**Background**

Landlords and small workshops want to bill single circuits. They need an electricity meter that an electrician fits on the 35 mm rail of an existing distribution box, and that shows the energy used. We make small electrical installation devices and expect to sell 200,000 a year.

**Goals**

- Show the total in steps of 0.1 kWh, without rolling over in ten years at 5,000 kWh a year.
- Digits at least 7 mm high, readable in an unlit cupboard; a flashing light for checking the meter.
- Error within 1 %.
- Visible evidence if the case has been opened.
- Factory cost of €8 or less.

**Constraints**

- Supply: 230 V, 50 Hz, up to 60 A continuously, and 1.8 kA for 10 ms. Own use below 2 W and 10 VA.
- Insulation: 4 kV for a minute and a 6 kV impulse. No earth wire is available.
- Wires: copper, 4 to 16 mm², tightened at 2 N m and pulled with 100 N (IEC 60999). No finger may reach live parts, wired or not (IP20).
- Rail: EN 60715, 35 x 7.5 mm, lip 1 mm thick.
- Box: two modules, 36 mm wide. The front passes through an opening 46 mm high; everything else stays within 42 mm of the rail's face. No part stands more than 66 mm in front of that face. Height 95 mm at most.
- Mass 160 g at most, so that one person can lift a carton of 100.
- The front edge bears 50 N downwards, 55 mm from the rail's face.
- Tools on site: a size 2 cross driver and a 5.5 x 1 mm blade. Taking the meter off the rail needs 20 N at most.
- Air from -25 to +55 °C.
- Assembly is by hand, four minutes a meter at most. The line has no place for sealants or anything that must cure.

## Design

Coordinates: z runs forward from the rail's face, y up from the rail's centre, x right from the middle. Sizes are in mm.

### What the wires and the fault current ask

Four things load the meter.

- **Current.** 60 A flows through each pole all day, in 55 °C air.
- **Screws.** With friction of 0.17, 2 N m on an M5 screw gives 2000 / (2.24 × (0.057 + 0.196) + 1.33 × 0.17) = 2.5 kN of clamping force.
- **Wire pull.** 100 N must end in the case, not in a soldered joint.
- **Front edge.** 50 N at z = 55 tries to tip the top off the rail.

With no earth, the case is the only insulation. The circuit inside may then sit at mains potential, which opens cheaper ways to measure and to feed the electronics.

### Two straight poles, electronics in front

Supply wires enter at the top and load wires at the bottom, so each pole is a straight bar 71 long. The poles lie 20.7 apart with a wall between them. The main board lies in front of the bars, and the display board in the nose.

| Question | Chosen | Alternative | Why it loses |
|---|---|---|---|
| Sensing current | resistive strip in the live bar | current transformer | its isolation is not needed here, and a wound core costs more than cropped strip |
| Supply | capacitor dropper | 50 Hz transformer | about 70 g, nearly half the mass allowed |
| Wire clamp | cage drawn up by a screw | screw bearing on the wire in a drilled brass block | the point turns on the strands; the block needs machining |
| Case split | parallel to the rail, z = 25.5 | left and right halves | the seam would cross the display and the rail foot |
| Boards | two, stacked | one behind the display | 30.8 × 40 = 1,230 mm²; the main board alone takes 31.2 × 49 = 1,530 |
| Rail catch | slider with steel spring | spring moulded in plastic | it would stay bent for years in warm air and relax |

### A shunt that stays cool and true

The element is manganin, 10 x 2.5 and 15 long: 0.43 µΩm × 0.015 / 25e-6 = 0.26 mΩ. At 60 A it gives 15.5 mV and 0.93 W. One milliohm would give a stronger signal but 3.6 W of heat. Copper would need no weld, but it drifts by 0.39 %/K, far outside 1 % over this temperature range.

A fault of 1.8 kA for 10 ms puts 1800² × 0.00026 × 0.01 = 8.4 J into 3.2 g of manganin, a rise of about 6.5 K.

Copper ends carry on at 10 x 2.5 (2.4 A/mm²) and narrow to 6.8 in the clamps (3.5 A/mm²). I estimate 86 °C on the bars in 55 °C air. That rules out ABS for the case; it is flame-retardant polycarbonate.

### Clamps that cannot miss the wire

The screw's point bears on the fixed copper tongue and draws the cage forward. The opening goes from 6.5 to 0.25, so it takes 16 mm² and still grips 4 mm². An apron follows the cage's floor and leaves at most 1.25 of the mouth open behind it, too little for a wire.

The cage is folded from 1.5 strip, its ends lapped to give 3 of thread. In soft steel at 250 MPa its floor would fold at 8 × 250 × 6.5 × 1.5² / 4 / 7.2 = 1.0 kN, so the cage is carbonitrided. I estimate collapse at 3.4 to 5 kN.

On loosening, the screw's head meets a step in the cover's well and drives the cage back open.

### Holding on to the rail

Two fixed hooks reach 2.2 behind the upper lip. The recess's edge beside them rests on the lip and carries the weight. Below, a slider pushes a wedge behind the lower lip. It seats about 0.4 short of its own stop, so the meter does not rattle.

The spring has 0.6 wire and 13 active coils, 2.2 N/mm. It gives 8.4 N at rest, five times the weight of a 160 g meter, and 14 N at the full stroke of 2.5.

The 50 N load pulls on the hooks with 50 × 55 / 33.6 = 82 N, or 41 N each. Even at its tip this bends a hook's root, 6 wide and 3.9 thick, at only 41 × 2.2 / (6 × 3.9² / 6) = 6 MPa; polycarbonate yields near 60. The floor around the hooks, which has openings in front of them, must be tested.

### A dry seam and a readable front

The line has no sealant, so the cover's skin laps a lip 3.6 high on the base. The surface path through the seam is 5.6. Four snap tabs close it; each bends 0.6, a strain of 1.5 × 1 × 0.6 / 8.2² = 1.3 %. A label across the seam and the right pair of tabs shows opening.

Six digits, one of them a decimal, count to 99,999.9 kWh. At a pitch of 4.4 they take 25.6 of the 35.7 width and are 8.2 high. A backlight serves the dark cupboard. The window is welded in.

### Pieces and how they are made

| Piece | Material | Process | What it asks |
|---|---|---|---|
| Base, cover | PC V0 | injection moulding, side cores | 0.5° draft, walls of 2, thinner ribs |
| Window | clear PC V0 | injection moulding, ultrasonic welding | even 1.5, a ridge that melts |
| Slider | acetal | injection moulding | slender arms for the barbs |
| Spring | stainless steel 304 | coiling | preload when fitted |
| Cage, 4 | steel DC01 | stamping, folding, tapping, carbonitriding, zinc | one thickness, inside radius 0.75 |
| Terminal screw, 4 | 23MnB4 | cold heading, thread rolling, hardening, zinc | compact head |
| Shunt ends, 2; neutral link | copper ETP | stamping, tinning | one thickness, square weld faces |
| Shunt element | manganin | cropping; electron-beam weld to the ends | left bare, as tin would bypass it |
| Boards | FR4 | reflow, selective soldering | gaps between mains tracks |
| Faceplate; label | PC film; PET film | die cutting | plain outlines |

Bought: LCD, backlight, pulse LED, two headers with sockets, two tapping screws 2.2 x 6.5, wire.

### Poles, boards and cover go in from the front

1. Put spring and slider into the base.
2. Weld the shunt, slip the cages with their screws over the tongues, and solder the wires to the tags.
3. Lay both poles in the base.
4. Solder the wires to the main board while it is held off, then seat and screw it.
5. Plug in the display board; program and calibrate.
6. Weld the window into the cover and snap the cover on.
7. Stick on the faceplate, test the insulation, apply the label.

### Check against the brief

| Target | Verdict |
|---|---|
| 0.1 kWh steps, ten years | met: 50,000 of 99,999.9 kWh |
| Digits 7 | met: 8.2 |
| Dark cupboard, checking light | backlight and pulse LED fitted; legibility to be tested |
| Error 1 % | to be tested |
| Evidence of opening | to be tested; the left tabs are not covered, and if the cover tilts open there with the label whole, they need a seal too, for which the width has no room yet |
| €8 | not costed; served by shunt, dropper, snaps and four equal clamps |
| 60 A; 1.8 kA | to be tested, above all the wire contacts |
| 2 W, 10 VA | to be tested; estimate 0.6 W; a 0.47 µF dropper takes 230² × 314 × 0.47e-6 = 7.8 VA |
| 4 kV, 6 kV | to be tested |
| 4 to 16 mm², 2 N m, 100 N | range met: 4 mm² solid is 2.3 across and 16 mm² stranded 5.1, the opening 0.25 to 6.5; torque and pull to be tested |
| IP20 | to be tested; a finger should enter 2.1, and the cage lies 2.55 deep |
| Width 36 | not shown: case 35.7, and 35.7 + 0.1 for the label + 0.15 for moulding scatter = 35.95, but that scatter is a guess and has to be measured; above 0.2 the case must be narrower; a case of 36.0 would miss by 0.1 with the label alone |
| Opening 46; 42 elsewhere | met: 45.0 and 38 |
| Front 66; height 95 | met: 60; 85.1, or 87.6 with the slider drawn out |
| 160 g | met: 141 g |
| 50 N on the front edge | to be tested; 41 N on each hook |
| Rail 35 x 7.5, lip 1 | met: recess 35.4, hook slots 1.1, feet 5 deep |
| Size 2 cross driver | to be tested |
| Release 20 N with the blade | spring 14 N at most; friction to be tested |
| -25 to +55 °C | to be tested |
| Four minutes, no curing | nothing cures; time to be tested |

Weak spots, of which the first three stay open:

- Under the 100 N pull, the flats of the bar's shoulders press on the plastic with 100 / (2 × 0.4 × 2.5) = 50 MPa. That is too near its yield, which falls as the bars warm it; the bar's corner radii of 0.6 must shrink to widen the flats.
- Gaps on the main board are only about 2.5. Those ahead of the surge absorber have to be worked out for the 6 kV impulse, and widened if it can jump them.
- At 176 V the supply gives an estimated 11 mA against 9.4 used. A dropper capacitor 15 % low would use that up, so its tolerance and ageing must go into the choice of its value.
- The meter is replaced, not repaired.

### Two ways to a fire

- An overtightened screw can crush a cage; the lowest estimate is only 1.4 times the working force. A wire left loose at 60 A can start a fire, so the cage needs thicker strip, which takes width from the tongue, as the pocket has none to spare. Strip of 1.8 would leave a tongue of 6.2 and only 0.3 of steel between the thread and the lap's end, so strip, tongue and lap have to be worked out together.
- A shorted surge absorber relies on the breaker upstream, which lets 60 A pass. A fusible resistor must go where the neutral feed meets the main board, ahead of the absorber; its value and its room on the board have to be worked out, and it has to be tested with a short and with the 6 kV impulse, and adds a little to the 0.6 W.

The model that follows has neither of these yet. Both hold up its release.

design.py (build123d, millimetres) builds the pieces and their assembly, and ends with product, the parts list, where each made piece names the folder of its shop programs. Its other words: bodies: what moves as one, the first standing still; joins: how the copies of a body hold; joints: a tree, each at 0 in the pose drawn; after: joints that move first; stops: copies that meet at the end of a range; couples: gears, screws, belts and cables; springs: their two ends; order: each copy with the way it comes from, and how far; show: about six seconds of the product at work; stands: false if it is held, hung or bolted down; mounted: what a wall, door or bench holds; set: formed after fitting; along: threaded on before the wire is fixed; yearly: how many are made in a year; spec: the ratings, loads, sizes and flows of such a product; tools: tool points with their payload; harnesses: wires and cables with their ends, holds and runs, cut to length.

FILE: design.py
"""Single-phase kWh meter for a 35 mm rail: two modules, 230 V, 5(60) A."""
from math import radians, tan

from build123d import *

# The meter's own frame: x to the right, y up, z forward from the face that lies on the rail.

# Case
WIDTH, HEIGHT, NOSE_HEIGHT = 35.7, 78, 45.2  # at the seam; two modules of 36 must also hold the label and moulding scatter
FOOT, SEAM, SHOULDER, NOSE = 5, 25.5, 37, 60  # the feet stand behind the rail's face, the rest in front
EDGE_R, FRONT_EDGE, DRAFT = 1.6, 1, 0.5
WALL, SKIN, LIP, PLAY = 2, 1, 3.6, 0.1  # stepped seam: the cover's skin laps the base's lip for 5.6 of creepage
RIB, LOW_RIB, INSIDE_R = 1.7, 1.2, 0.5  # inner walls and ribs at the root, inside corners
LATCH_Y, LATCH_W, LATCH_L = 14, 10, 10  # four snap tabs; the label hides the right pair
CATCH_W, CATCH_L, CATCH_H, CATCH_Z, EYE_L = 4, 3, 0.7, 17.5, 3.6

# Rail foot, for the 35 x 7.5 hat rail of EN 60715
RECESS, LEAD_IN = 35.4, 2
HOOK_X, HOOK_W, HOOK_L, HOOK_SLOT, HOOK_MOUTH, HOOK_LEAD = 11.5, 6, 2.2, 1.1, 1.4, 0.8  # the slot opens from root to mouth
CLAW_TIP, CLAW_THROAT, CLAW_MOUTH, CLAW_SLOT = -15.4, -17.1, 1.3, 0.85  # a wedge, which meets the rail's lip 0.4 short of the rest stop
SLIDER_W, CLAW_W, WING_W, SLIDER_T, WING_T, RUN = 8.4, 11, 15, 4.9, 2.2, 0.2
STROKE, HEAD_END, TAB_END, TRACK_ROOF = 2.5, -26, -45, 1.3
ARM_ROOT, ARM_W, BARB, BARB_Y, UNDERCUT = -28, 1.5, 1.15, -38.2, 20  # undercut barbs draw themselves into their seats
TOOL_W, TOOL_T, TOOL_Y = 5.6, 2, -42  # slot for a screwdriver
SPRING_D, SPRING_WIRE, SPRING_L, SPRING_FREE, SPRING_Y = 4, 0.6, 13.5, 17.3, -36.5

# Terminals
POLE_X, SCREW_Y = 10.35, 31.8
RIM_D, RIM_H, RIM_R, BRIDGE_W = 10, 1, 0.3, 2
WELL_D, WELL_DEPTH, NECK_D, NOTCH_D, NOTCH_DEPTH = 7.5, 4.2, 6.8, 1.2, 2.5
ENTRY_W, ENTRY_Z = 7, 6.5  # the mouth ends at the tongue, so that a test finger enters only 2.1
PAD_W, PAD_L, PAD_T, PAD_Z = 10, 9.5, 1, 15.5
SLIT_L = 8  # depth of the slit under each pad
THREAD, PITCH, SCREW_L, POINT_D, POINT_L = 5, 0.8, 13, 4, 1
HEAD_D, HEAD_RIM, HEAD_H = 7.6, 3.2, 4.2
CROSS_L, CROSS_W, CROSS_DEPTH = 4.8, 1.1, 3  # for a size 2 driver; straight walls
SLOT_W, SLOT_DEPTH, SLOT_ANGLE = 1.2, 1.8, 55
CAGE_W, CAGE_L, STRIP, BEND_R, LAP_END = 10.2, 9, 1.5, 0.75, 3.1
APRON_W, APRON_L, FLOOR_END, NOTCH_Z = 5.5, 3.5, 2, (3, 5.5)
GROOVES, GROOVE_STEP, GROOVE_L, GROOVE_DEPTH, GROOVE_Y = 4, 1, 2.6, 0.2, -1.3  # the floor's serration
OPENING = 6.5  # room for a wire of 16 mm2 with its ferrule
POCKET_Y, FINGER_T, TIE_W = 26.2, 1.5, 5.5  # the wall behind each cage, the finger in its slot, the wells' ties

# Poles
BAR_Z, BAR_T, BAR_W, TONGUE_W = 13, 2.5, 10, 6.8
BAR_SHOULDER, BAR_END = 25.2, 35.5
SHUNT_L = 15  # 0.26 milliohm of manganin
TAG_W, TAG_L, TAG_HOLE, FEED_Y = 6, 4, 2, 19.5  # pierced solder tags

# Face
BEZEL_W, BEZEL_H, BEZEL_DEPTH = 32.4, 40.6, 1.5
PLATE_W, PLATE_H, PLATE_R, FILM = 30.4, 38.6, 0.8, 0.5
VIEW_W, VIEW_H, VIEW_Y = 27.2, 17.4, 6.3
WINDOW_T, LEDGE_T = 1.5, 1.2  # the window, and the floor of the bezel that it is welded to
DIRECTOR_W, DIRECTOR_H, DIRECTOR_IN = 0.4, 0.3, 0.4  # the ridge that melts in the weld, and how far it lies inside the window's edge
LED_AT, LED_HOLE = (-2.7, -12.9), 2.3
LABEL_W, LABEL_H, LABEL_R, LABEL_T, LABEL_Z = 25.5, 42.5, 2, 0.1, 18.3
DIGITS, DIGIT_W, DIGIT_H, DIGIT_STEP, DIGIT_X, DIGIT_Y, SEGMENT_W = 6, 3.6, 8.2, 4.4, -11.6, 2, 0.8

# Electronics
BOARD_T, MAIN_Z, STACK, TAIL = 1.6, 24.8, 21.5, 2.8
MAIN_W, MAIN_H, EAR_W, EAR_END, EAR_HOLE = 31.2, 49, 6.6, 30.3, 2.5
POST_Y, POST_T, POST_CORE, PILOT_D, PILOT_L = 27, 5.6, (5.2, 3.2), 1.85, 6
TAPPER_D, TAPPER_L, TAPPER_POINT, TAPPER_HEAD, TAPPER_HIGH = 2.2, 6.5, 1.8, 4.2, 1.8  # the main board's screws
DISPLAY_W, DISPLAY_H, STEADY_X = 30.8, 40, 12.5
HEADER_AT, HEADER_PINS, HEADER_PITCH, HEADER_HOLE = [(-7, 18), (7, -18)], 3, 2.54, 1
PIN, PLUG_L, SOCKET_W, SOCKET_H, SOCKET_SLOT, SOCKET_DEPTH, SOCKET_TAIL = 0.64, 6, 2.5, 8.5, 0.9, 6.5, 3
LCD_W, LCD_H, LCD_T, LCD_LEDGE = 30, 19.4, 2.8, 2.5
LCD_PINS, LCD_PITCH, LCD_PIN_Y, LEAD_HOLE = 16, 1.8, -7.2, 0.8
LIVE_PAD, NEUTRAL_PAD, SENSE_PADS = (-8.5, 12), (12, 22.5), [(-12.6, 4.8), (-12.6, 1.2)]
LED_D, LED_PITCH, LED_RISE = 3, 2.54, 1.2
LIGHT_T, LIGHT_PINS = 2.6, [(-13.5, 4.3), (-13.5, 8.3)]

SLOPE = tan(radians(DRAFT))
LIP_TOP = SEAM + LIP
CAGE_Z = BAR_Z - OPENING - STRIP
TRAVEL = OPENING - 0.25  # the tongue's edges meet the cage's bends
HEAD_Z = BAR_Z + BAR_T + SCREW_L
HEAD_SEAT = HEAD_Z + HEAD_RIM + 0.5
LAP_Z = STRIP + OPENING + BAR_T + POINT_L
CAGE_H = LAP_Z + 2 * STRIP + PLAY
DISPLAY_Z = MAIN_Z + BOARD_T + STACK
LCD_Z = DISPLAY_Z + BOARD_T + LIGHT_T
WINDOW_Z = NOSE - BEZEL_DEPTH - FILM - WINDOW_T
CHANNEL = SPRING_D + 0.3
SPRING_Z = CHANNEL / 2 - WING_T
BARB_RISE = tan(radians(UNDERCUT))
SENSE_Y = (SHUNT_L + TAG_W) / 2
TAG_OUT = (BAR_W + TAG_HOLE) / 2
SIDES = (-1, 1)
TERMINALS = [(sx * POLE_X, sy * SCREW_Y) for sy in (1, -1) for sx in SIDES]
POSTS = [(0, sy * POST_Y) for sy in SIDES]
LCD_PIN_AT = [((i - (LCD_PINS - 1) / 2) * LCD_PITCH, LCD_PIN_Y) for i in range(LCD_PINS)]
LED_PINS = [(LED_AT[0] + side * LED_PITCH / 2, LED_AT[1]) for side in SIDES]
HEADER_ROW = [(i - (HEADER_PINS - 1) / 2) * HEADER_PITCH for i in range(HEADER_PINS)]
HEADER_HOLES = [[(x + step, y) for step in HEADER_ROW] for x, y in HEADER_AT]
UP = (Align.CENTER, Align.CENTER, Align.MIN)


def level(z):
    return Plane.XY.offset(z)


def sink(start, end, taper=DRAFT, mode=Mode.ADD):
    """Extrudes the sketch at z = start back to z = end, narrowing on the way."""
    prism = extrude(amount=start - end, taper=taper, mode=Mode.PRIVATE)
    add(prism.mirror(level(start)), mode=mode)


def base_room():
    """The base's inside, with its walls, ribs and posts."""
    floor = WALL - FOOT
    between_pockets = 2 * (POLE_X - CAGE_W / 2 - RUN - RIB)
    with BuildPart() as room:
        with BuildSketch(level(LIP_TOP)):
            RectangleRounded(WIDTH - 2 * WALL, HEIGHT - 2 * WALL, WALL / 2)
        sink(LIP_TOP, floor)
        fillet(room.edges().group_by(Axis.Z)[0], INSIDE_R)
        with BuildSketch(level(floor)):  # the floor steps over the rail
            Rectangle(WIDTH, RECESS + 2 * WALL + 1)
        extrude(amount=FOOT, taper=3, mode=Mode.SUBTRACT)
        with BuildSketch(level(floor)):  # and over the slider
            with Locations((0, -HEIGHT / 4)):
                Rectangle(WING_W + 2 * WALL + 1, HEIGHT / 2)
        extrude(amount=TRACK_ROOF - floor, taper=3, mode=Mode.SUBTRACT)
        with BuildSketch(level(TRACK_ROOF)):  # roof of the spring's pocket
            with Locations((0, SPRING_Y + SPRING_FREE / 2)):
                Rectangle(between_pockets + RIB, SPRING_FREE + 2 * WALL)
        extrude(amount=CHANNEL / 2, mode=Mode.SUBTRACT)
        for sy in SIDES:
            with BuildSketch(level(floor)):  # two terminal pockets
                with Locations((0, sy * POCKET_Y)):
                    Rectangle(WIDTH, RIB)
                with Locations((0, sy * (POCKET_Y + HEIGHT / 2) / 2)):
                    with GridLocations(between_pockets + RIB, 0, 2, 1):
                        Rectangle(RIB, HEIGHT / 2 - POCKET_Y)
            extrude(amount=LIP_TOP - floor, taper=DRAFT, mode=Mode.SUBTRACT)
        with BuildSketch(level(LIP_TOP)):  # seats for the main board's ears
            with GridLocations(0, 2 * POCKET_Y, 1, 2):
                Rectangle(EAR_W + 1, 2 * RIB)
        sink(LIP_TOP, MAIN_Z)
        with BuildSketch(level(floor)):  # its posts, between the pockets
            with Locations(*POSTS):
                Rectangle(between_pockets + RIB, POST_T)
        extrude(amount=MAIN_Z - floor, taper=DRAFT, mode=Mode.SUBTRACT)
        with BuildSketch(level(floor)):  # rests for the open cages
            with Locations(*TERMINALS):
                Rectangle(CAGE_W + 2, LOW_RIB)
        extrude(amount=CAGE_Z - floor, taper=DRAFT, mode=Mode.SUBTRACT)
        with BuildSketch(level(floor)):  # wall between the poles
            Rectangle(RIB, 2 * POCKET_Y)
        extrude(amount=MAIN_Z - WALL - floor, taper=DRAFT, mode=Mode.SUBTRACT)
        with Locations(*[(x, y, MAIN_Z - PILOT_L) for x, y in POSTS]):
            Cylinder(PILOT_D / 2, PILOT_L, align=UP)
        with BuildSketch(level(LIP_TOP)):  # slots for the tongues
            with GridLocations(2 * POLE_X, 2 * POCKET_Y, 2, 2):
                Rectangle(TONGUE_W + 0.8, 2 * RIB)
        sink(LIP_TOP, BAR_Z)
        with BuildSketch(level(WALL)):  # windows that form the rail hooks
            with Locations(*[(sx * HOOK_X, (RECESS - HOOK_L) / 2) for sx in SIDES]):
                Rectangle(HOOK_W + 0.6, HOOK_L + 0.5)
        sink(WALL, -HOOK_MOUTH - HOOK_LEAD, taper=2)
    return room.part


def pad_slits():
    """Blind slits that core the pads out from the seam; the wall behind them is whole."""
    with BuildPart() as slits:
        with BuildSketch(level(SEAM)):
            with GridLocations(2 * POLE_X, HEIGHT - SKIN, 2, 2):
                Rectangle(ENTRY_W, SKIN + 2 * PLAY)
        sink(SEAM, SEAM - SLIT_L)
    return slits.part


def wire_entries(sy):
    """The two mouths in the upper or lower face."""
    with BuildPart() as mouths:
        with BuildSketch(Plane.XZ.offset(-sy * HEIGHT / 2)):
            with Locations(*[(sx * POLE_X, (ENTRY_Z + BAR_Z) / 2) for sx in SIDES]):
                Rectangle(ENTRY_W, BAR_Z - ENTRY_Z)
        extrude(amount=sy * (WALL + 1), taper=1)
    return mouths.part


def slider_grooves():
    """The T-slot's grooves, which widen toward the meter's lower face, and the barbs' seats."""
    length, wing, seat = (HEIGHT - RECESS) / 2 + PLAY, WING_W / 2, BARB + 2 * RUN
    with BuildPart() as grooves:
        with BuildSketch(Plane.XZ.offset(HEIGHT / 2)):
            with Locations((0, -(WING_T + PLAY) / 2)):
                Rectangle(WING_W + 2 * (RUN + length * SLOPE), WING_T + PLAY + 2 * length * SLOPE)
        extrude(amount=-length, taper=DRAFT)
        with BuildSketch(level(PLAY)):
            with BuildLine():
                Polyline((0, BARB_Y), (wing, BARB_Y), (wing + seat, BARB_Y + seat * BARB_RISE), (wing + seat + PLAY, -HEIGHT / 2), (0, -HEIGHT / 2))
                mirror(about=Plane.YZ)
            make_face()
        extrude(amount=WING_T + RUN + PLAY, dir=(0, 0, -1))
    return grooves.part


def rail_hooks():
    """The fixed hooks: each slot narrows to the rail's lip, behind a chamfer that finds it."""
    edge = RECESS / 2
    with BuildPart() as hooks:
        with BuildSketch(level(-HOOK_SLOT)):
            with Locations(*[(sx * HOOK_X, edge) for sx in SIDES]):
                Rectangle(HOOK_W, 2 * HOOK_L)
        sink(-HOOK_SLOT, -FOOT, taper=2)
        with BuildSketch(Plane.YZ):
            tip = edge - HOOK_L
            Polygon((edge, -HOOK_SLOT), (tip, -HOOK_SLOT), (tip, -HOOK_MOUTH - HOOK_LEAD), (tip + HOOK_LEAD, -HOOK_MOUTH), align=None)
        extrude(amount=WIDTH, both=True, mode=Mode.SUBTRACT)
    return hooks.part


def make_base():
    edge, pad_end = RECESS / 2, PAD_Z + PAD_L
    with BuildPart() as base:
        with BuildSketch(level(SEAM)):
            RectangleRounded(WIDTH, HEIGHT, EDGE_R)
        sink(SEAM, -FOOT)
        with BuildSketch(level(SEAM)):
            RectangleRounded(WIDTH - 2 * (SKIN + PLAY), HEIGHT - 2 * (SKIN + PLAY), EDGE_R - SKIN - PLAY)
        extrude(amount=LIP, taper=DRAFT)
        with BuildSketch(level(pad_end)):  # pads in front of the wire entries
            with GridLocations(2 * POLE_X, HEIGHT + PLAY, 2, 2):
                RectangleRounded(PAD_W, 2 * PAD_T + PLAY, 2 * RUN)
        sink(pad_end, PAD_Z)
        with BuildSketch(Plane.YZ):  # rail recess
            Polygon((edge, 0), (-edge, 0), (-edge - 0.05, LEAD_IN - FOOT), (-edge - LEAD_IN, -FOOT), (edge + PLAY, -FOOT), align=None)
        extrude(amount=WIDTH, both=True, mode=Mode.SUBTRACT)
        add([base_room(), pad_slits(), *[wire_entries(sy) for sy in SIDES]], mode=Mode.SUBTRACT)
        add(rail_hooks())
        with BuildSketch(level(-FOOT)):  # the slider's track; its head stops on a step in the lips
            Rectangle(SLIDER_W + 2 * RUN, HEIGHT / 2, align=(Align.CENTER, Align.MAX))
            with Locations((0, HEAD_END - STROKE - FOOT * SLOPE)):
                Rectangle(CLAW_W + 2 * RUN, edge, align=(Align.CENTER, Align.MIN))
        extrude(amount=FOOT, taper=DRAFT, mode=Mode.SUBTRACT)
        add(slider_grooves(), mode=Mode.SUBTRACT)
        with Locations((0, SPRING_Y, SPRING_Z)):  # the spring's pocket
            Box(CHANNEL, SPRING_FREE + RUN, CHANNEL, align=(Align.CENTER, Align.MIN, Align.CENTER), mode=Mode.SUBTRACT)
        with BuildSketch(level(-FOOT)):  # the posts are cored out from behind
            with Locations(*POSTS):
                RectangleRounded(*POST_CORE, 1)
        extrude(amount=FOOT + MAIN_Z - PILOT_L - WALL, taper=DRAFT, mode=Mode.SUBTRACT)
        for sx in SIDES:  # beds and catches for the cover's tabs
            bed = WIDTH / 2 - SKIN - PLAY
            with Locations(*[(sx * (bed + 1), sy * LATCH_Y, SEAM - LATCH_L - RUN) for sy in SIDES]):
                Box(2, LATCH_W + 2 * RUN, LATCH_L + RUN, align=UP, mode=Mode.SUBTRACT)
            with BuildSketch(Plane.XZ.offset(LATCH_Y), Plane.XZ.offset(-LATCH_Y)):
                with BuildLine():
                    Polyline(*[(sx * (bed + x), CATCH_Z + z) for x, z in [(0, 0), (CATCH_H, 0), (CATCH_H, 0.8), (0, CATCH_L)]], close=True)
                make_face()
            extrude(amount=CATCH_W / 2, both=True)
    return base.part


def make_cover():
    ceiling, nose_ceiling = SHOULDER - WALL, WINDOW_Z - LEDGE_T
    with BuildPart() as cover:
        for height, front in ((HEIGHT, SHOULDER), (NOSE_HEIGHT, NOSE)):
            with BuildPart() as block:
                with BuildSketch(level(SEAM)):
                    RectangleRounded(WIDTH, height, EDGE_R)
                extrude(amount=front - SEAM, taper=DRAFT)
                chamfer(block.edges().group_by(Axis.Z)[-1], FRONT_EDGE)
        for height, front in ((HEIGHT, ceiling), (NOSE_HEIGHT, nose_ceiling)):
            with BuildPart(mode=Mode.SUBTRACT) as room:
                with BuildSketch(level(SEAM)):
                    RectangleRounded(WIDTH - 2 * WALL, height - 2 * WALL, WALL / 2)
                extrude(amount=front - SEAM, taper=DRAFT)
                fillet(room.edges().group_by(Axis.Z)[-1], INSIDE_R)
        with BuildSketch(level(SEAM)):  # rebate for the base's lip
            RectangleRounded(WIDTH - 2 * SKIN, HEIGHT - 2 * SKIN, EDGE_R - SKIN)
        extrude(amount=LIP + RUN, taper=DRAFT, mode=Mode.SUBTRACT)
        with BuildSketch(level(SHOULDER)):  # rims of the wells, joined in pairs
            with Locations(*TERMINALS):
                Circle(RIM_D / 2)
            with GridLocations(0, 2 * SCREW_Y, 1, 2):
                Rectangle(2 * POLE_X, BRIDGE_W)
        extrude(amount=RIM_H)
        fillet(cover.edges().filter_by_position(Axis.Z, SHOULDER + RIM_H - PLAY, SHOULDER + RIM_H + PLAY).filter_by(Plane.XY), RIM_R)
        with BuildSketch(level(ceiling)):  # the wells go on inside, tied to the walls
            with Locations(*TERMINALS):
                Circle(RIM_D / 2)
                Rectangle(TIE_W, RIM_D + 1)
            with GridLocations(2 * POLE_X + TIE_W, 2 * SCREW_Y, 2, 2):
                Rectangle(TIE_W, TIE_W)
        sink(ceiling, LIP_TOP + 0.7)
        with BuildSketch(level(ceiling)):  # fingers that shut the tongues in their slots
            with GridLocations(2 * POLE_X, 2 * POCKET_Y, 2, 2):
                Rectangle(TONGUE_W, FINGER_T)
        sink(ceiling, BAR_Z + BAR_T + RUN)
        with BuildSketch(level(nose_ceiling)):  # ribs that keep the display board in its sockets
            with GridLocations(2 * STEADY_X, DISPLAY_H, 2, 2):
                Rectangle(LOW_RIB, 3)
        sink(nose_ceiling, DISPLAY_Z + BOARD_T + PLAY)
        for diameter, bottom in ((WELL_D, SHOULDER + RIM_H - WELL_DEPTH), (NECK_D, HEAD_SEAT)):
            with BuildSketch(level(SHOULDER + RIM_H)):  # well and neck
                with Locations(*TERMINALS):
                    Circle(diameter / 2)
            sink(SHOULDER + RIM_H, bottom, mode=Mode.SUBTRACT)
        with Locations(*[(x, y, HEAD_Z) for x, y in TERMINALS]):  # the screw's head is trapped behind the neck
            Cylinder(HEAD_D / 2 + RUN, HEAD_SEAT - HEAD_Z, align=UP, mode=Mode.SUBTRACT)
        with BuildSketch(level(SHOULDER + RIM_H)):  # notch in each well
            with Locations(*[(x, y - WELL_D / 2) for x, y in TERMINALS]):
                Circle(NOTCH_D / 2)
        extrude(amount=-NOTCH_DEPTH, mode=Mode.SUBTRACT)
        with BuildSketch(level(NOSE)):  # bezel
            Rectangle(BEZEL_W, BEZEL_H)
        with BuildSketch(level(NOSE - BEZEL_DEPTH)):
            Rectangle(PLATE_W + 2 * RUN, PLATE_H + 2 * RUN)
        loft(mode=Mode.SUBTRACT)
        with Locations((0, 0, WINDOW_Z)):
            Box(PLATE_W + 2 * RUN, PLATE_H + 2 * RUN, WINDOW_T + FILM, align=UP, mode=Mode.SUBTRACT)
        with BuildSketch(level(WINDOW_Z)):
            with Locations((0, VIEW_Y)):
                Rectangle(VIEW_W + 0.8, VIEW_H + 0.8)
            with Locations(LED_AT):
                Circle(LED_D / 2 + RUN)
        extrude(amount=-WALL, mode=Mode.SUBTRACT)
        with BuildSketch(level(SEAM)):  # snap tabs
            with GridLocations(WIDTH - SKIN, 2 * LATCH_Y, 2, 2):
                Rectangle(SKIN, LATCH_W)
        sink(SEAM, SEAM - LATCH_L)
        with Locations(*[(0, sy * LATCH_Y, CATCH_Z - RUN) for sy in SIDES]):
            Box(WIDTH, CATCH_W + 2 * RUN, EYE_L, align=UP, mode=Mode.SUBTRACT)
    return cover.part


def make_slider():
    """The rail catch, in the meter's frame: claw, two barbed arms, spring channel and release tab."""
    wing, body, claw = WING_W / 2, SLIDER_W / 2, CLAW_W / 2
    arm, tab = wing - ARM_W, [(0, TAB_END), (body - 1, TAB_END), (body, TAB_END + 1)]
    with BuildPart() as slider:
        with BuildSketch(level(-PLAY)) as wings:
            with BuildLine():
                Polyline(*tab, (body, ARM_ROOT), (arm, ARM_ROOT), (arm, BARB_Y), (arm + 2 * RUN, BARB_Y - 3), (wing - RUN, BARB_Y - 3),
                         (wing + BARB, BARB_Y - 0.4), (wing + BARB, BARB_Y + BARB * BARB_RISE), (wing, BARB_Y), (wing, -RECESS / 2), (claw, -RECESS / 2),
                         (claw, CLAW_TIP), (0, CLAW_TIP))
                mirror(about=Plane.YZ)
            make_face()
            fillet(wings.vertices().filter_by_position(Axis.Y, ARM_ROOT - PLAY, ARM_ROOT + PLAY), INSIDE_R)
        extrude(amount=WING_T - PLAY, dir=(0, 0, -1))
        with BuildSketch(level(-WING_T)):
            with BuildLine():
                Polyline(*tab, (body, HEAD_END), (claw, HEAD_END), (claw, CLAW_TIP), (0, CLAW_TIP))
                mirror(about=Plane.YZ)
            make_face()
        sink(-WING_T, -SLIDER_T, taper=1)
        with BuildSketch(Plane.YZ):  # the wedge for the rail's lip, and the ramp that it rides up
            Polygon((CLAW_THROAT, 0), (CLAW_THROAT, -CLAW_SLOT), (CLAW_TIP, -CLAW_MOUTH), (CLAW_TIP, 0), align=None)
            Polygon((-RECESS / 2, -SLIDER_T), (CLAW_TIP, -SLIDER_T), (CLAW_TIP, -CLAW_MOUTH - INSIDE_R), align=None)
        extrude(amount=WING_W, both=True, mode=Mode.SUBTRACT)
        with Locations((0, SPRING_Y + SPRING_L, SPRING_Z)):
            Box(CHANNEL, HEIGHT / 2, CHANNEL, align=(Align.CENTER, Align.MAX, Align.CENTER), mode=Mode.SUBTRACT)
        with Locations((0, TOOL_Y, -SLIDER_T)):
            Box(TOOL_W, TOOL_T, SLIDER_T, align=UP, mode=Mode.SUBTRACT)
        with BuildSketch(level(-SLIDER_T)):  # the head is cored out
            with Locations((0, SPRING_Y + SPRING_L + 3)):
                Rectangle(CLAW_W - 2 * WALL, 3)
        extrude(amount=SLIDER_T - WING_T, taper=2, mode=Mode.SUBTRACT)
    return slider.part


def make_spring():
    with BuildPart() as spring:
        with BuildSketch():
            Circle(SPRING_D / 2)
            Circle(SPRING_D / 2 - SPRING_WIRE, mode=Mode.SUBTRACT)
        extrude(amount=SPRING_L)
    return spring.part


def make_cage():
    """A strip folded round the wire; the screw threads through both of its lapped ends, and an apron shuts the mouth behind the rising floor."""
    half, y = STRIP / 2, CAGE_L / 2
    x = CAGE_W / 2 - half
    with BuildPart() as cage:
        with BuildSketch(Plane.XZ):
            with BuildLine():
                FilletPolyline((LAP_END, LAP_Z + half), (-x, LAP_Z + half), (-x, half), (x, half), (x, CAGE_H - half), (-x, CAGE_H - half), radius=BEND_R + half)
            trace(line_width=STRIP)
        extrude(amount=y, both=True)
        with BuildSketch(Plane.YZ):  # room for the apron's bend
            Polygon((FLOOR_END, 0), (y, 0), (y, NOTCH_Z[1]), (FLOOR_END, NOTCH_Z[0]), align=None)
        extrude(amount=CAGE_W, both=True, mode=Mode.SUBTRACT)
        with BuildSketch(Plane.YZ):
            with BuildLine():
                FilletPolyline((FLOOR_END, half), (y - half, half), (y - half, -APRON_L), radius=BEND_R + half)
            trace(line_width=STRIP)
        extrude(amount=APRON_W / 2, both=True)
        with Locations((0, GROOVE_Y, STRIP - GROOVE_DEPTH)):
            with GridLocations(0, GROOVE_STEP, 1, GROOVES):
                Box(GROOVE_L, GROOVE_STEP / 2, GROOVE_DEPTH, align=UP, mode=Mode.SUBTRACT)
        with Locations((0, 0, CAGE_H)):
            Hole(THREAD / 2, CAGE_H - LAP_Z)
    return cage.part


def cross_recess():
    """Corners of the screw's cross recess."""
    a, b = CROSS_L / 2, CROSS_W / 2
    quarter = [(a, -b), (a, b), (2 * b, b), (b, 2 * b)]
    return [p for c, s in ((1, 0), (0, 1), (-1, 0), (0, -1)) for p in [(x * c - y * s, x * s + y * c) for x, y in quarter]]


def make_screw():
    """Its flat, round point turns on the tongue."""
    with BuildPart() as screw:
        with BuildSketch(Plane.XZ):
            with BuildLine():
                Polyline((0, HEAD_H), (0, -SCREW_L), (POINT_D / 2, -SCREW_L), (POINT_D / 2, POINT_L - SCREW_L), (THREAD / 2, POINT_L - SCREW_L),
                         (THREAD / 2, 0), (HEAD_D / 2, 0), (HEAD_D / 2, HEAD_RIM))
                TangentArc((0, HEAD_H), (HEAD_D / 2, HEAD_RIM), tangent=(1, 0))
            make_face()
        revolve(axis=Axis.Z)
        with BuildSketch(level(HEAD_H)):
            Polygon(*cross_recess(), align=None)
        extrude(amount=-CROSS_DEPTH, mode=Mode.SUBTRACT)
        with Locations((0, 0, HEAD_H - SLOT_DEPTH)):
            Box(HEAD_D + 1, SLOT_W, SLOT_DEPTH, align=UP, mode=Mode.SUBTRACT)
    return screw.part


def bar_half(tags):
    """Corners and radii of a bar's half, round its tongue; solder tags stand on its +x edge."""
    x, tongue, r = BAR_W / 2, TONGUE_W / 2, 0.6
    lugs = [(x + out, y + side * TAG_W / 2, 1.2) for y in tags for out, side in ((0, -1), (TAG_L, -1), (TAG_L, 1), (0, 1))]
    right = [(x, BAR_SHOULDER, r), (tongue, BAR_SHOULDER, r), (tongue, BAR_END, 1.2)]
    return [*lugs, *right, *[(-u, v, r) for u, v, r in reversed(right)]]


SHUNT_TAGS, NEUTRAL_TAGS = (SENSE_Y, FEED_Y), (FEED_Y,)
SHUNT_END = [(BAR_W / 2 + TAG_L, SHUNT_L / 2, 0), *bar_half(SHUNT_TAGS)[2:], (-BAR_W / 2, SHUNT_L / 2, 0)]  # the sense tag begins at the weld
NEUTRAL_LINK = bar_half(NEUTRAL_TAGS) + [(-x, -y, r) for x, y, r in bar_half(())]


def bar(corners, tags):
    with BuildPart() as blank:
        with BuildSketch():
            with BuildLine():
                FilletPolyline(*[c[:2] for c in corners], radius=[c[2] for c in corners], close=True)
            make_face()
            with Locations(*[(TAG_OUT, y) for y in tags]):
                Circle(TAG_HOLE / 2, mode=Mode.SUBTRACT)
        extrude(amount=BAR_T / 2, both=True)
    return blank.part


def make_shunt_end():
    return bar(SHUNT_END, SHUNT_TAGS)


def make_neutral_link():
    return bar(NEUTRAL_LINK, NEUTRAL_TAGS)


def make_shunt_element():
    with BuildPart() as element:
        Box(BAR_W, SHUNT_L, BAR_T)
    return element.part


def make_window():
    """As welded: the energy director round its back has melted into its groove."""
    with BuildPart() as window:
        with BuildSketch():
            RectangleRounded(PLATE_W, PLATE_H, PLATE_R)
        extrude(amount=WINDOW_T, taper=1)
    return window.part


def moulded_window():
    """Before welding: the energy director, and inside it a groove that keeps the melt out of the view."""
    with BuildPart() as window:
        add(make_window())
        for inset, tip, mode in ((DIRECTOR_IN, -DIRECTOR_H, Mode.ADD), (DIRECTOR_IN + DIRECTOR_W, DIRECTOR_H, Mode.SUBTRACT)):
            x, y = PLATE_W / 2 - inset, PLATE_H / 2 - inset
            with BuildLine():
                FilletPolyline((x, y), (-x, y), (-x, -y), (x, -y), radius=PLATE_R + DIRECTOR_IN - inset, close=True)
            with BuildSketch(Plane.XZ):
                Polygon((x - DIRECTOR_W / 2, 0), (x, tip), (x + DIRECTOR_W / 2, 0), align=None)
            sweep(mode=mode)
    return window.part


def make_faceplate():
    with BuildPart() as plate:
        with BuildSketch():
            RectangleRounded(PLATE_W, PLATE_H, PLATE_R)
            with Locations((0, VIEW_Y)):
                Rectangle(VIEW_W, VIEW_H, mode=Mode.SUBTRACT)
            with Locations(LED_AT):
                Circle(LED_HOLE / 2, mode=Mode.SUBTRACT)
        extrude(amount=FILM)
    return plate.part


def make_label():
    with BuildPart() as label:
        with BuildSketch():
            RectangleRounded(LABEL_W, LABEL_H, LABEL_R)
        extrude(amount=LABEL_T)
    return label.part


def make_main_board():
    with BuildPart() as board:
        with BuildSketch() as shape:
            Rectangle(MAIN_W, MAIN_H)
            Rectangle(EAR_W, 2 * EAR_END)
            fillet(shape.vertices(), 1)
            with Locations(*POSTS):
                Circle(EAR_HOLE / 2, mode=Mode.SUBTRACT)
            with Locations(*HEADER_HOLES[0], *HEADER_HOLES[1]):
                Circle(HEADER_HOLE / 2, mode=Mode.SUBTRACT)
        extrude(amount=BOARD_T)
    return board.part


def make_display_board():
    with BuildPart() as board:
        with BuildSketch():
            RectangleRounded(DISPLAY_W, DISPLAY_H, 1)
            with Locations(*HEADER_HOLES[0], *HEADER_HOLES[1]):
                Circle(HEADER_HOLE / 2, mode=Mode.SUBTRACT)
            with Locations(*LCD_PIN_AT, *LIGHT_PINS, *LED_PINS):
                Circle(LEAD_HOLE / 2, mode=Mode.SUBTRACT)
        extrude(amount=BOARD_T)
    return board.part


def make_board_screw():
    r, head = TAPPER_D / 2, TAPPER_HEAD / 2
    with BuildPart() as screw:
        with BuildSketch(Plane.XZ):
            Polygon((0, -TAPPER_L), (RUN, -TAPPER_L), (r, TAPPER_POINT - TAPPER_L), (r, 0), (head, 0), (head, TAPPER_HIGH), (0, TAPPER_HIGH), align=None)
        revolve(axis=Axis.Z)
        chamfer(screw.edges().group_by(Axis.Z)[-1], 0.7)
    return screw.part


def make_header_pins():
    with BuildPart() as pins:
        with Locations(*[(x, 0, SOCKET_H - PLUG_L) for x in HEADER_ROW]):
            Box(PIN, PIN, PLUG_L + STACK - SOCKET_H + TAIL, align=UP)
    return pins.part


def make_header_bars():
    with BuildPart() as bars:
        with Locations((0, 0, SOCKET_H), (0, 0, STACK - HEADER_PITCH)):
            Box(HEADER_PINS * HEADER_PITCH, HEADER_PITCH, HEADER_PITCH, align=UP)
        add(make_header_pins(), mode=Mode.SUBTRACT)
    return bars.part


def make_socket_contacts():
    with BuildPart() as contacts:
        with Locations(*[(x, 0, -SOCKET_TAIL) for x in HEADER_ROW]):
            Box(0.6, 0.25, SOCKET_TAIL + SOCKET_H - SOCKET_DEPTH, align=UP)
        with Locations(*[(x, 0, SOCKET_H - SOCKET_DEPTH) for x in HEADER_ROW]):
            Box(SOCKET_SLOT, SOCKET_SLOT, SOCKET_DEPTH, align=UP)
        with Locations(*[(x, 0, SOCKET_H - PLUG_L - RUN) for x in HEADER_ROW]):
            Box(PIN - 0.02, PIN - 0.02, SOCKET_DEPTH, align=UP, mode=Mode.SUBTRACT)
    return contacts.part


def make_socket_strip():
    with BuildPart() as strip:
        Box(HEADER_PINS * HEADER_PITCH, SOCKET_W, SOCKET_H, align=UP)
        add(make_socket_contacts(), mode=Mode.SUBTRACT)
        with Locations(*[(x, 0, SOCKET_H - SOCKET_DEPTH) for x in HEADER_ROW]):
            Box(SOCKET_SLOT, SOCKET_SLOT, SOCKET_DEPTH, align=UP, mode=Mode.SUBTRACT)
    return strip.part


def make_backlight():
    with BuildPart() as light:
        with Locations((0, VIEW_Y)):
            Box(LCD_W, LCD_H, LIGHT_T, align=UP)
        with BuildSketch():
            with Locations(*LIGHT_PINS):
                Rectangle(0.5, 0.5)
        extrude(amount=-TAIL)
    return light.part


def make_led():
    with BuildPart() as led:
        Cylinder(1.9, 1, align=UP)
        Cylinder(LED_D / 2, 3.7, align=UP)
        with Locations((0, 0, 3.7)):
            Sphere(LED_D / 2)
        with BuildSketch():
            with GridLocations(LED_PITCH, 0, 2, 1):
                Rectangle(0.5, 0.5)
        extrude(amount=-4)
    return led.part


def make_lcd():
    with BuildPart() as glass:
        with Locations((0, VIEW_Y)):
            Box(LCD_W, LCD_H, LCD_T, align=UP)
        with Locations((0, VIEW_Y - (LCD_H + LCD_LEDGE) / 2)):  # the rear plate's contact ledge
            Box(LCD_W, LCD_LEDGE, LCD_T / 2, align=UP)
    return glass.part


def make_lcd_pins():
    edge = VIEW_Y - LCD_H / 2 - LCD_LEDGE
    with BuildPart() as pins:
        with Locations(*[(x, y, -LIGHT_T - TAIL) for x, y in LCD_PIN_AT]):
            Box(0.5, 0.3, LIGHT_T + TAIL, align=UP)
        with Locations(*[(x, y - 0.15, -0.3) for x, y in LCD_PIN_AT]):  # clips on the ledge
            Box(0.5, edge - LCD_PIN_Y + 1.6, LCD_T / 2 + 0.6, align=(Align.CENTER, Align.MIN, Align.MIN))
        add(make_lcd(), mode=Mode.SUBTRACT)
    return pins.part


def make_lcd_segments():
    """The segments that are dark at a reading of 0.1 kWh."""
    x, y, gap = (DIGIT_W - SEGMENT_W) / 2, (DIGIT_H - SEGMENT_W) / 2, 0.2
    *zeros, tenths = [DIGIT_X + i * DIGIT_STEP for i in range(DIGITS)]
    uprights = [p + sx * x for p in zeros for sx in SIDES] + [tenths + x]
    with BuildPart() as segments:
        with BuildSketch(level(LCD_T)):
            with Locations(*[(p, DIGIT_Y + sy * y) for p in zeros for sy in SIDES]):
                SlotOverall(2 * x - gap, SEGMENT_W)
            with Locations(*[(p, DIGIT_Y + sy * (y / 2 - 0.05)) for p in uprights for sy in SIDES]):
                SlotOverall(y - 2 * gap, SEGMENT_W, rotation=90)
            with Locations((zeros[-1] + DIGIT_STEP / 2, DIGIT_Y - y)):
                Circle(SEGMENT_W / 2)
        extrude(amount=0.05)
    return segments.part


LIFT = -TAB_END
METER = Pos(0, 0, LIFT) * Rot(90, 0, 0)


def at(x, y, z):
    """A point of the meter's frame in the product's."""
    return [x, -z, y + LIFT]


if __name__ == "__main__":
    cage, screw, end, board_screw = make_cage(), make_screw(), make_shunt_end(), make_board_screw()
    header_pins, header_bars, contacts, strip = make_header_pins(), make_header_bars(), make_socket_contacts(), make_socket_strip()
    bar_z = BAR_Z + BAR_T / 2
    label_x = WIDTH / 2 - (SEAM - LABEL_Z) * SLOPE
    assembly = Compound(children=[
        METER * make_base(),  # Base-1
        METER * make_cover(),  # Cover-1
        METER * make_slider(),  # Slider-1
        METER * Pos(0, SPRING_Y, SPRING_Z) * Rot(-90, 0, 0) * make_spring(),  # Spring-1
        *[METER * Pos(x, y, CAGE_Z) * Rot(0, 0, 0 if y > 0 else 180) * cage for x, y in TERMINALS],  # Cage
        *[METER * Pos(x, y, HEAD_Z) * Rot(0, 0, SLOT_ANGLE) * screw for x, y in TERMINALS],  # Terminal screw
        *[METER * Pos(-POLE_X, 0, bar_z) * Rot(a, 0, 0) * end for a in (0, 180)],  # Shunt end
        METER * Pos(-POLE_X, 0, bar_z) * make_shunt_element(),  # Shunt element-1
        METER * Pos(POLE_X, 0, bar_z) * Rot(0, 180, 0) * make_neutral_link(),  # Neutral link-1
        METER * Pos(0, 0, MAIN_Z) * make_main_board(),  # Main board-1
        *[METER * Pos(x, y, MAIN_Z + BOARD_T) * board_screw for x, y in POSTS],  # Board screw
        *[METER * Pos(x, y, MAIN_Z + BOARD_T) * contacts for x, y in HEADER_AT],  # Socket contacts
        *[METER * Pos(x, y, MAIN_Z + BOARD_T) * strip for x, y in HEADER_AT],  # Socket strip
        *[METER * Pos(x, y, MAIN_Z + BOARD_T) * header_pins for x, y in HEADER_AT],  # Header pins
        *[METER * Pos(x, y, MAIN_Z + BOARD_T) * header_bars for x, y in HEADER_AT],  # Header bars
        METER * Pos(0, 0, DISPLAY_Z) * make_display_board(),  # Display board-1
        METER * Pos(0, 0, DISPLAY_Z + BOARD_T) * make_backlight(),  # Backlight-1
        METER * Pos(*LED_AT, DISPLAY_Z + BOARD_T + LED_RISE) * make_led(),  # Pulse LED-1
        METER * Pos(0, 0, LCD_Z) * make_lcd(),  # LCD-1
        METER * Pos(0, 0, LCD_Z) * make_lcd_pins(),  # LCD pins-1
        METER * Pos(0, 0, LCD_Z) * make_lcd_segments(),  # LCD segments-1
        METER * Pos(0, 0, WINDOW_Z) * make_window(),  # Window-1
        METER * Pos(0, 0, WINDOW_Z + WINDOW_T) * make_faceplate(),  # Faceplate-1
        METER * Pos(label_x, 0, LABEL_Z) * Rot(0, 90 + DRAFT, 0) * make_label(),  # Label-1
    ])

FRONT, TOP = [0, -1, 0], [0, 0, 1]
LCD = "segment LCD glass 6 digits, 16 pins at 1.8, 30 x 22, 3 V"
HEADER = "board stacking header 1x3, 2.54 mm pitch, 13 mm"
SOCKET = "board socket 1x3 with its springs, 2.54 mm pitch, 8.5 mm high"
WHITE = "#f1f1f6 plastic"
NUMBERS = range(1, len(TERMINALS) + 1)


def terminal(n):
    """The screw is run into its cage."""
    return {"group": f"terminal {n}", "steps": [{"put": [f"Cage-{n}"]}, {"put": [f"Terminal screw-{n}"], "from": FRONT, "travel": 10}]}


def pole_steps(first):
    """Two terminals slip over the ends of a bar."""
    return [{"put": [f"@terminal {n}"], "from": [0, 0, way], "travel": 15} for n, way in ((first, 1), (first + 2, -1))]


def board_pads(ref):
    return {"board": "Main board-1", "ref": ref, "out": [0, 1, 0]}


def tag(copy, sx, y):
    """Wires are hooked in the tags and soldered before the bars go into the base."""
    return {"on": copy, "by": "solder", "at": at(sx * (POLE_X - TAG_OUT), y, BAR_Z + BAR_T), "out": FRONT, "after": "@terminal 4"}


product = {
    "name": "DIN rail single-phase energy meter",
    "yearly": 200000,
    "pieces": {
        "Base": {"folder": "base", "material": "PC V0", "finish": WHITE},
        "Cover": {"folder": "cover", "material": "PC V0", "finish": WHITE},
        "Slider": {"folder": "slider", "material": "acetal (POM)", "finish": "dark grey plastic"},
        "Spring": {"folder": "spring", "material": "stainless steel 304", "finish": "stainless steel"},
        "Cage": {"folder": "cage", "material": "steel DC01", "finish": "zinc steel",
                 "threads": [{"male": False, "d": THREAD, "pitch": PITCH, "from": [0, 0, LAP_Z], "to": [0, 0, CAGE_H]}]},
        "Terminal screw": {"folder": "terminal_screw", "material": "bolt steel 23MnB4", "finish": "zinc steel",
                           "threads": [{"male": True, "d": THREAD, "pitch": PITCH, "from": [0, 0, -PITCH], "to": [0, 0, POINT_L - SCREW_L]}]},
        "Shunt end": {"folder": "shunt_end", "material": "copper ETP", "finish": "tin"},
        "Shunt element": {"folder": "shunt_element", "material": "manganin copper alloy", "finish": "manganin copper alloy"},
        "Neutral link": {"folder": "neutral_link", "material": "copper ETP", "finish": "tin"},
        "Main board": {"folder": "main_board", "material": "FR4", "finish": "green plastic"},
        "Display board": {"folder": "display_board", "material": "FR4", "finish": "green plastic"},
        "Window": {"folder": "window", "material": "PC V0", "finish": "clear", "set": True},
        "Faceplate": {"folder": "faceplate", "material": "PC", "finish": "#c6c6d0 plastic"},
        "Label": {"folder": "label", "material": "PET", "finish": "#e6e8f0 plastic"},
        "Board screw": {"bought": "TAPPING 2.2x6.5"},
        "Socket contacts": {"bought": SOCKET, "material": "phosphor bronze", "finish": "gold", "grams": 0.1},
        "Socket strip": {"bought": SOCKET, "material": "PBT-GF30 V0", "finish": "black plastic", "grams": 0.2},
        "Header pins": {"bought": HEADER, "material": "brass", "finish": "gold", "grams": 0.25},
        "Header bars": {"bought": HEADER, "material": "PBT-GF30 V0", "finish": "black plastic", "grams": 0.12},
        "Backlight": {"bought": "LED backlight panel 30 x 19.4, white, 3 V 0.01 W", "material": "acrylic", "finish": "white plastic", "grams": 1.8},
        "Pulse LED": {"bought": "LED 3", "finish": "#54484c plastic"},
        "LCD": {"bought": LCD, "material": "glass", "finish": "#a8d8fa plastic", "grams": 4.3},
        "LCD pins": {"bought": LCD, "material": "tinned bronze", "finish": "tin", "grams": 0.3},
        "LCD segments": {"bought": LCD, "material": "polariser film", "finish": "#2c4a78 plastic", "grams": 0.01},
    },
    "bodies": {"case": ["Base-1"], "slider": ["Slider-1"],
               **{f"cage {n}": [f"Cage-{n}"] for n in NUMBERS}, **{f"screw {n}": [f"Terminal screw-{n}"] for n in NUMBERS}},
    "joins": [
        ["Cover-1", "Base-1", "snap"], ["Slider-1", "Base-1", "snap"],
        *[[f"Shunt end-{n}", "Shunt element-1", "weld"] for n in (1, 2)],  # electron beam
        ["Window-1", "Cover-1", "weld"],  # ultrasonic, all round
        *[[f"{part}-{n}", board, "solder"] for n in (1, 2) for part, board in (("Socket contacts", "Main board-1"), ("Header pins", "Display board-1"))],
        *[[f"Header pins-{n}", f"Socket contacts-{n}", "press"] for n in (1, 2)],  # plugged
        *[[part, "Display board-1", "solder"] for part in ("Backlight-1", "LCD pins-1", "Pulse LED-1")],
        ["LCD segments-1", "LCD-1", "glue"],  # sealed in the glass as bought
        ["LCD-1", "Backlight-1", "glue"],  # this and the films below are held by adhesive tape
        ["Faceplate-1", "Window-1", "glue"], ["Label-1", "Base-1", "glue"], ["Label-1", "Cover-1", "glue"],
    ],
    "joints": [
        {"name": "release", "type": "slide", "on": "case", "moves": "slider", "at": at(0, HEAD_END, -WING_T / 2), "axis": [0, 0, -1], "range": [0, STROKE]},
        *[{"name": f"tighten {n}", "type": "hinge", "on": "case", "moves": f"screw {n}", "at": at(x, y, HEAD_Z + 1), "axis": [0, 1, 0], "range": [0, 360 * TRAVEL / PITCH]}
          for n, (x, y) in zip(NUMBERS, TERMINALS)],
        *[{"name": f"clamp {n}", "type": "slide", "on": "case", "moves": f"cage {n}", "at": at(x, y, BAR_Z), "axis": FRONT, "range": [0, TRAVEL]}
          for n, (x, y) in zip(NUMBERS, TERMINALS)],
    ],
    "couples": [{"follows": f"clamp {n}", "drive": f"tighten {n}", "ratio": PITCH / 360, "between": [f"Cage-{n}", f"Terminal screw-{n}"]} for n in NUMBERS],
    "stops": [
        *[{"joint": "release", "at": end, "between": ["Slider-1", "Base-1"]} for end in (0, STROKE)],
        *[{"joint": f"clamp {n}", "at": 0, "between": [f"Cage-{n}", "Base-1"]} for n in NUMBERS],
        *[{"joint": f"clamp {n}", "at": TRAVEL, "between": [f"Cage-{n}", tongue]} for n, tongue in zip(NUMBERS, ("Shunt end-1", "Neutral link-1", "Shunt end-2", "Neutral link-1"))],
    ],
    "springs": [{"copy": "Spring-1", "from": ["case", at(0, SPRING_Y, SPRING_Z)], "to": ["slider", at(0, SPRING_Y + SPRING_L, SPRING_Z)]}],
    "order": [
        {"put": ["Base-1"]},
        {"put": ["Spring-1"], "from": [0, 1, 0], "travel": 10},
        {"put": ["Slider-1"], "path": [[0, 0, 25], [0, 10, 0]]},
        *[terminal(n) for n in NUMBERS],
        {"group": "live pole", "steps": [{"put": ["Shunt element-1"]}, {"put": ["Shunt end-1"], "from": TOP, "travel": 5},
                                         {"put": ["Shunt end-2"], "from": [0, 0, -1], "travel": 5}, *pole_steps(1)]},
        {"group": "neutral pole", "steps": [{"put": ["Neutral link-1"]}, *pole_steps(2)]},
        {"put": ["@live pole"], "from": FRONT, "travel": 30},
        {"put": ["@neutral pole"], "from": FRONT, "travel": 30},
        {"group": "main", "steps": [{"put": ["Main board-1"]},
                                    *[{"put": [f"Socket contacts-{n}", f"Socket strip-{n}"], "from": FRONT, "travel": 6} for n in (1, 2)]]},
        {"put": ["@main"], "from": FRONT, "travel": 45},  # its leads are soldered in while it is held off
        {"put": ["Board screw-1", "Board screw-2"], "from": FRONT, "travel": 10},
        {"group": "display", "steps": [{"put": ["Display board-1"]},
                                       *[{"put": [f"Header pins-{n}", f"Header bars-{n}"], "from": [0, 1, 0], "travel": 6} for n in (1, 2)],
                                       {"put": ["Backlight-1", "Pulse LED-1"], "from": FRONT, "travel": 6},
                                       {"put": ["LCD-1", "LCD pins-1", "LCD segments-1"], "from": FRONT, "travel": 10}]},
        {"put": ["@display"], "from": FRONT, "travel": 10},
        {"group": "front", "steps": [{"put": ["Cover-1"]}, {"put": ["Window-1"], "from": FRONT, "travel": 6}]},
        {"put": ["@front"], "from": FRONT, "travel": 45},
        {"put": ["Faceplate-1"], "from": FRONT, "travel": 6},
        {"put": ["Label-1"], "from": [1, 0, 0], "travel": 5},
    ],
    "harnesses": [
        {"name": "Sense pair", "after": "@neutral pole",
         "ends": {"pads": board_pads("J2"), "line": tag("Shunt end-1", -1, SENSE_Y), "load": tag("Shunt end-2", -1, -SENSE_Y)},
         "holds": {"fork": {"at": at(-8, 0, 20), "along": [1, 0, 0]}},
         "runs": [{"via": ["pads", 50, at(-13, -17, 20), at(-8, -19, 20), "fork"], "cover": "twisted"}, ["fork", 15, "line"], ["fork", 15, "load"]],
         "wires": [["SENSE_P", "pads.1", "load.1", "AWG28 red PTFE 600 V", 0.001], ["SENSE_N", "pads.2", "line.1", "AWG28 white PTFE 600 V", 0.001]]},
        {"name": "Live feed", "after": "@neutral pole",
         "ends": {"pad": board_pads("J1"), "tag": tag("Shunt end-1", -1, FEED_Y)},
         "runs": [["pad", 62, at(-12, 6, 22), at(-11, -6, 22.5), at(-4, -5, 22.5), at(-3, 10, 22), "tag"]], "wires": [["GND", "pad.1", "tag.1", "AWG26 brown PTFE 600 V", 0.04]]},
        {"name": "Neutral feed", "after": "@neutral pole",
         "ends": {"pad": board_pads("J3"), "tag": tag("Neutral link-1", 1, FEED_Y)},
         "runs": [["pad", 62, at(12, -3, 20), at(5, -3, 20), "tag"]], "wires": [["N", "pad.1", "tag.1", "AWG26 blue PTFE 600 V", 0.04]]},
    ],
    "show": [
        {"move": {"release": STROKE}, "seconds": 0.7}, {"move": {"release": 0}, "seconds": 0.3},
        {"move": {f"tighten {n}": 6 * 360 for n in NUMBERS}, "seconds": 3}, {"light": True, "seconds": 2},
    ],
    "stands": False,
    "mounted": ["Base-1"],
    "spec": {"mates": [["Base-1", "DIN foot"]],
             "swap": {"pull": FRONT, "grip": "Cover-1", "release": "release", "live": False, "tools": True},  # it swings forward, then lifts off its hooks
             # ka is borne for 10 ms, and watts is the rated limit of a draw of 0.6
             "volts": 230, "amps": 60, "hz": 50, "ka": 1.8, "bil_kv": 6, "watts": 2, "watts_lost": 2.5, "ip": 20, "grams": 141, "size": [36, 65, 85],
             "work": [{"drive": "tighten 1", "by": "hand", "out": "clamp 1", "travel": TRAVEL}],
             "loads": [{"joint": "tighten 1", "newton_metres": 2}, {"on": "Neutral link-1", "newtons": 100, "way": TOP},  # IEC 60999 for M5 and 16 mm2
                       {"on": "Cover-1", "newtons": 50, "way": [0, 0, -1], "at": at(0, NOSE_HEIGHT / 2, NOSE - 5)}]},
}
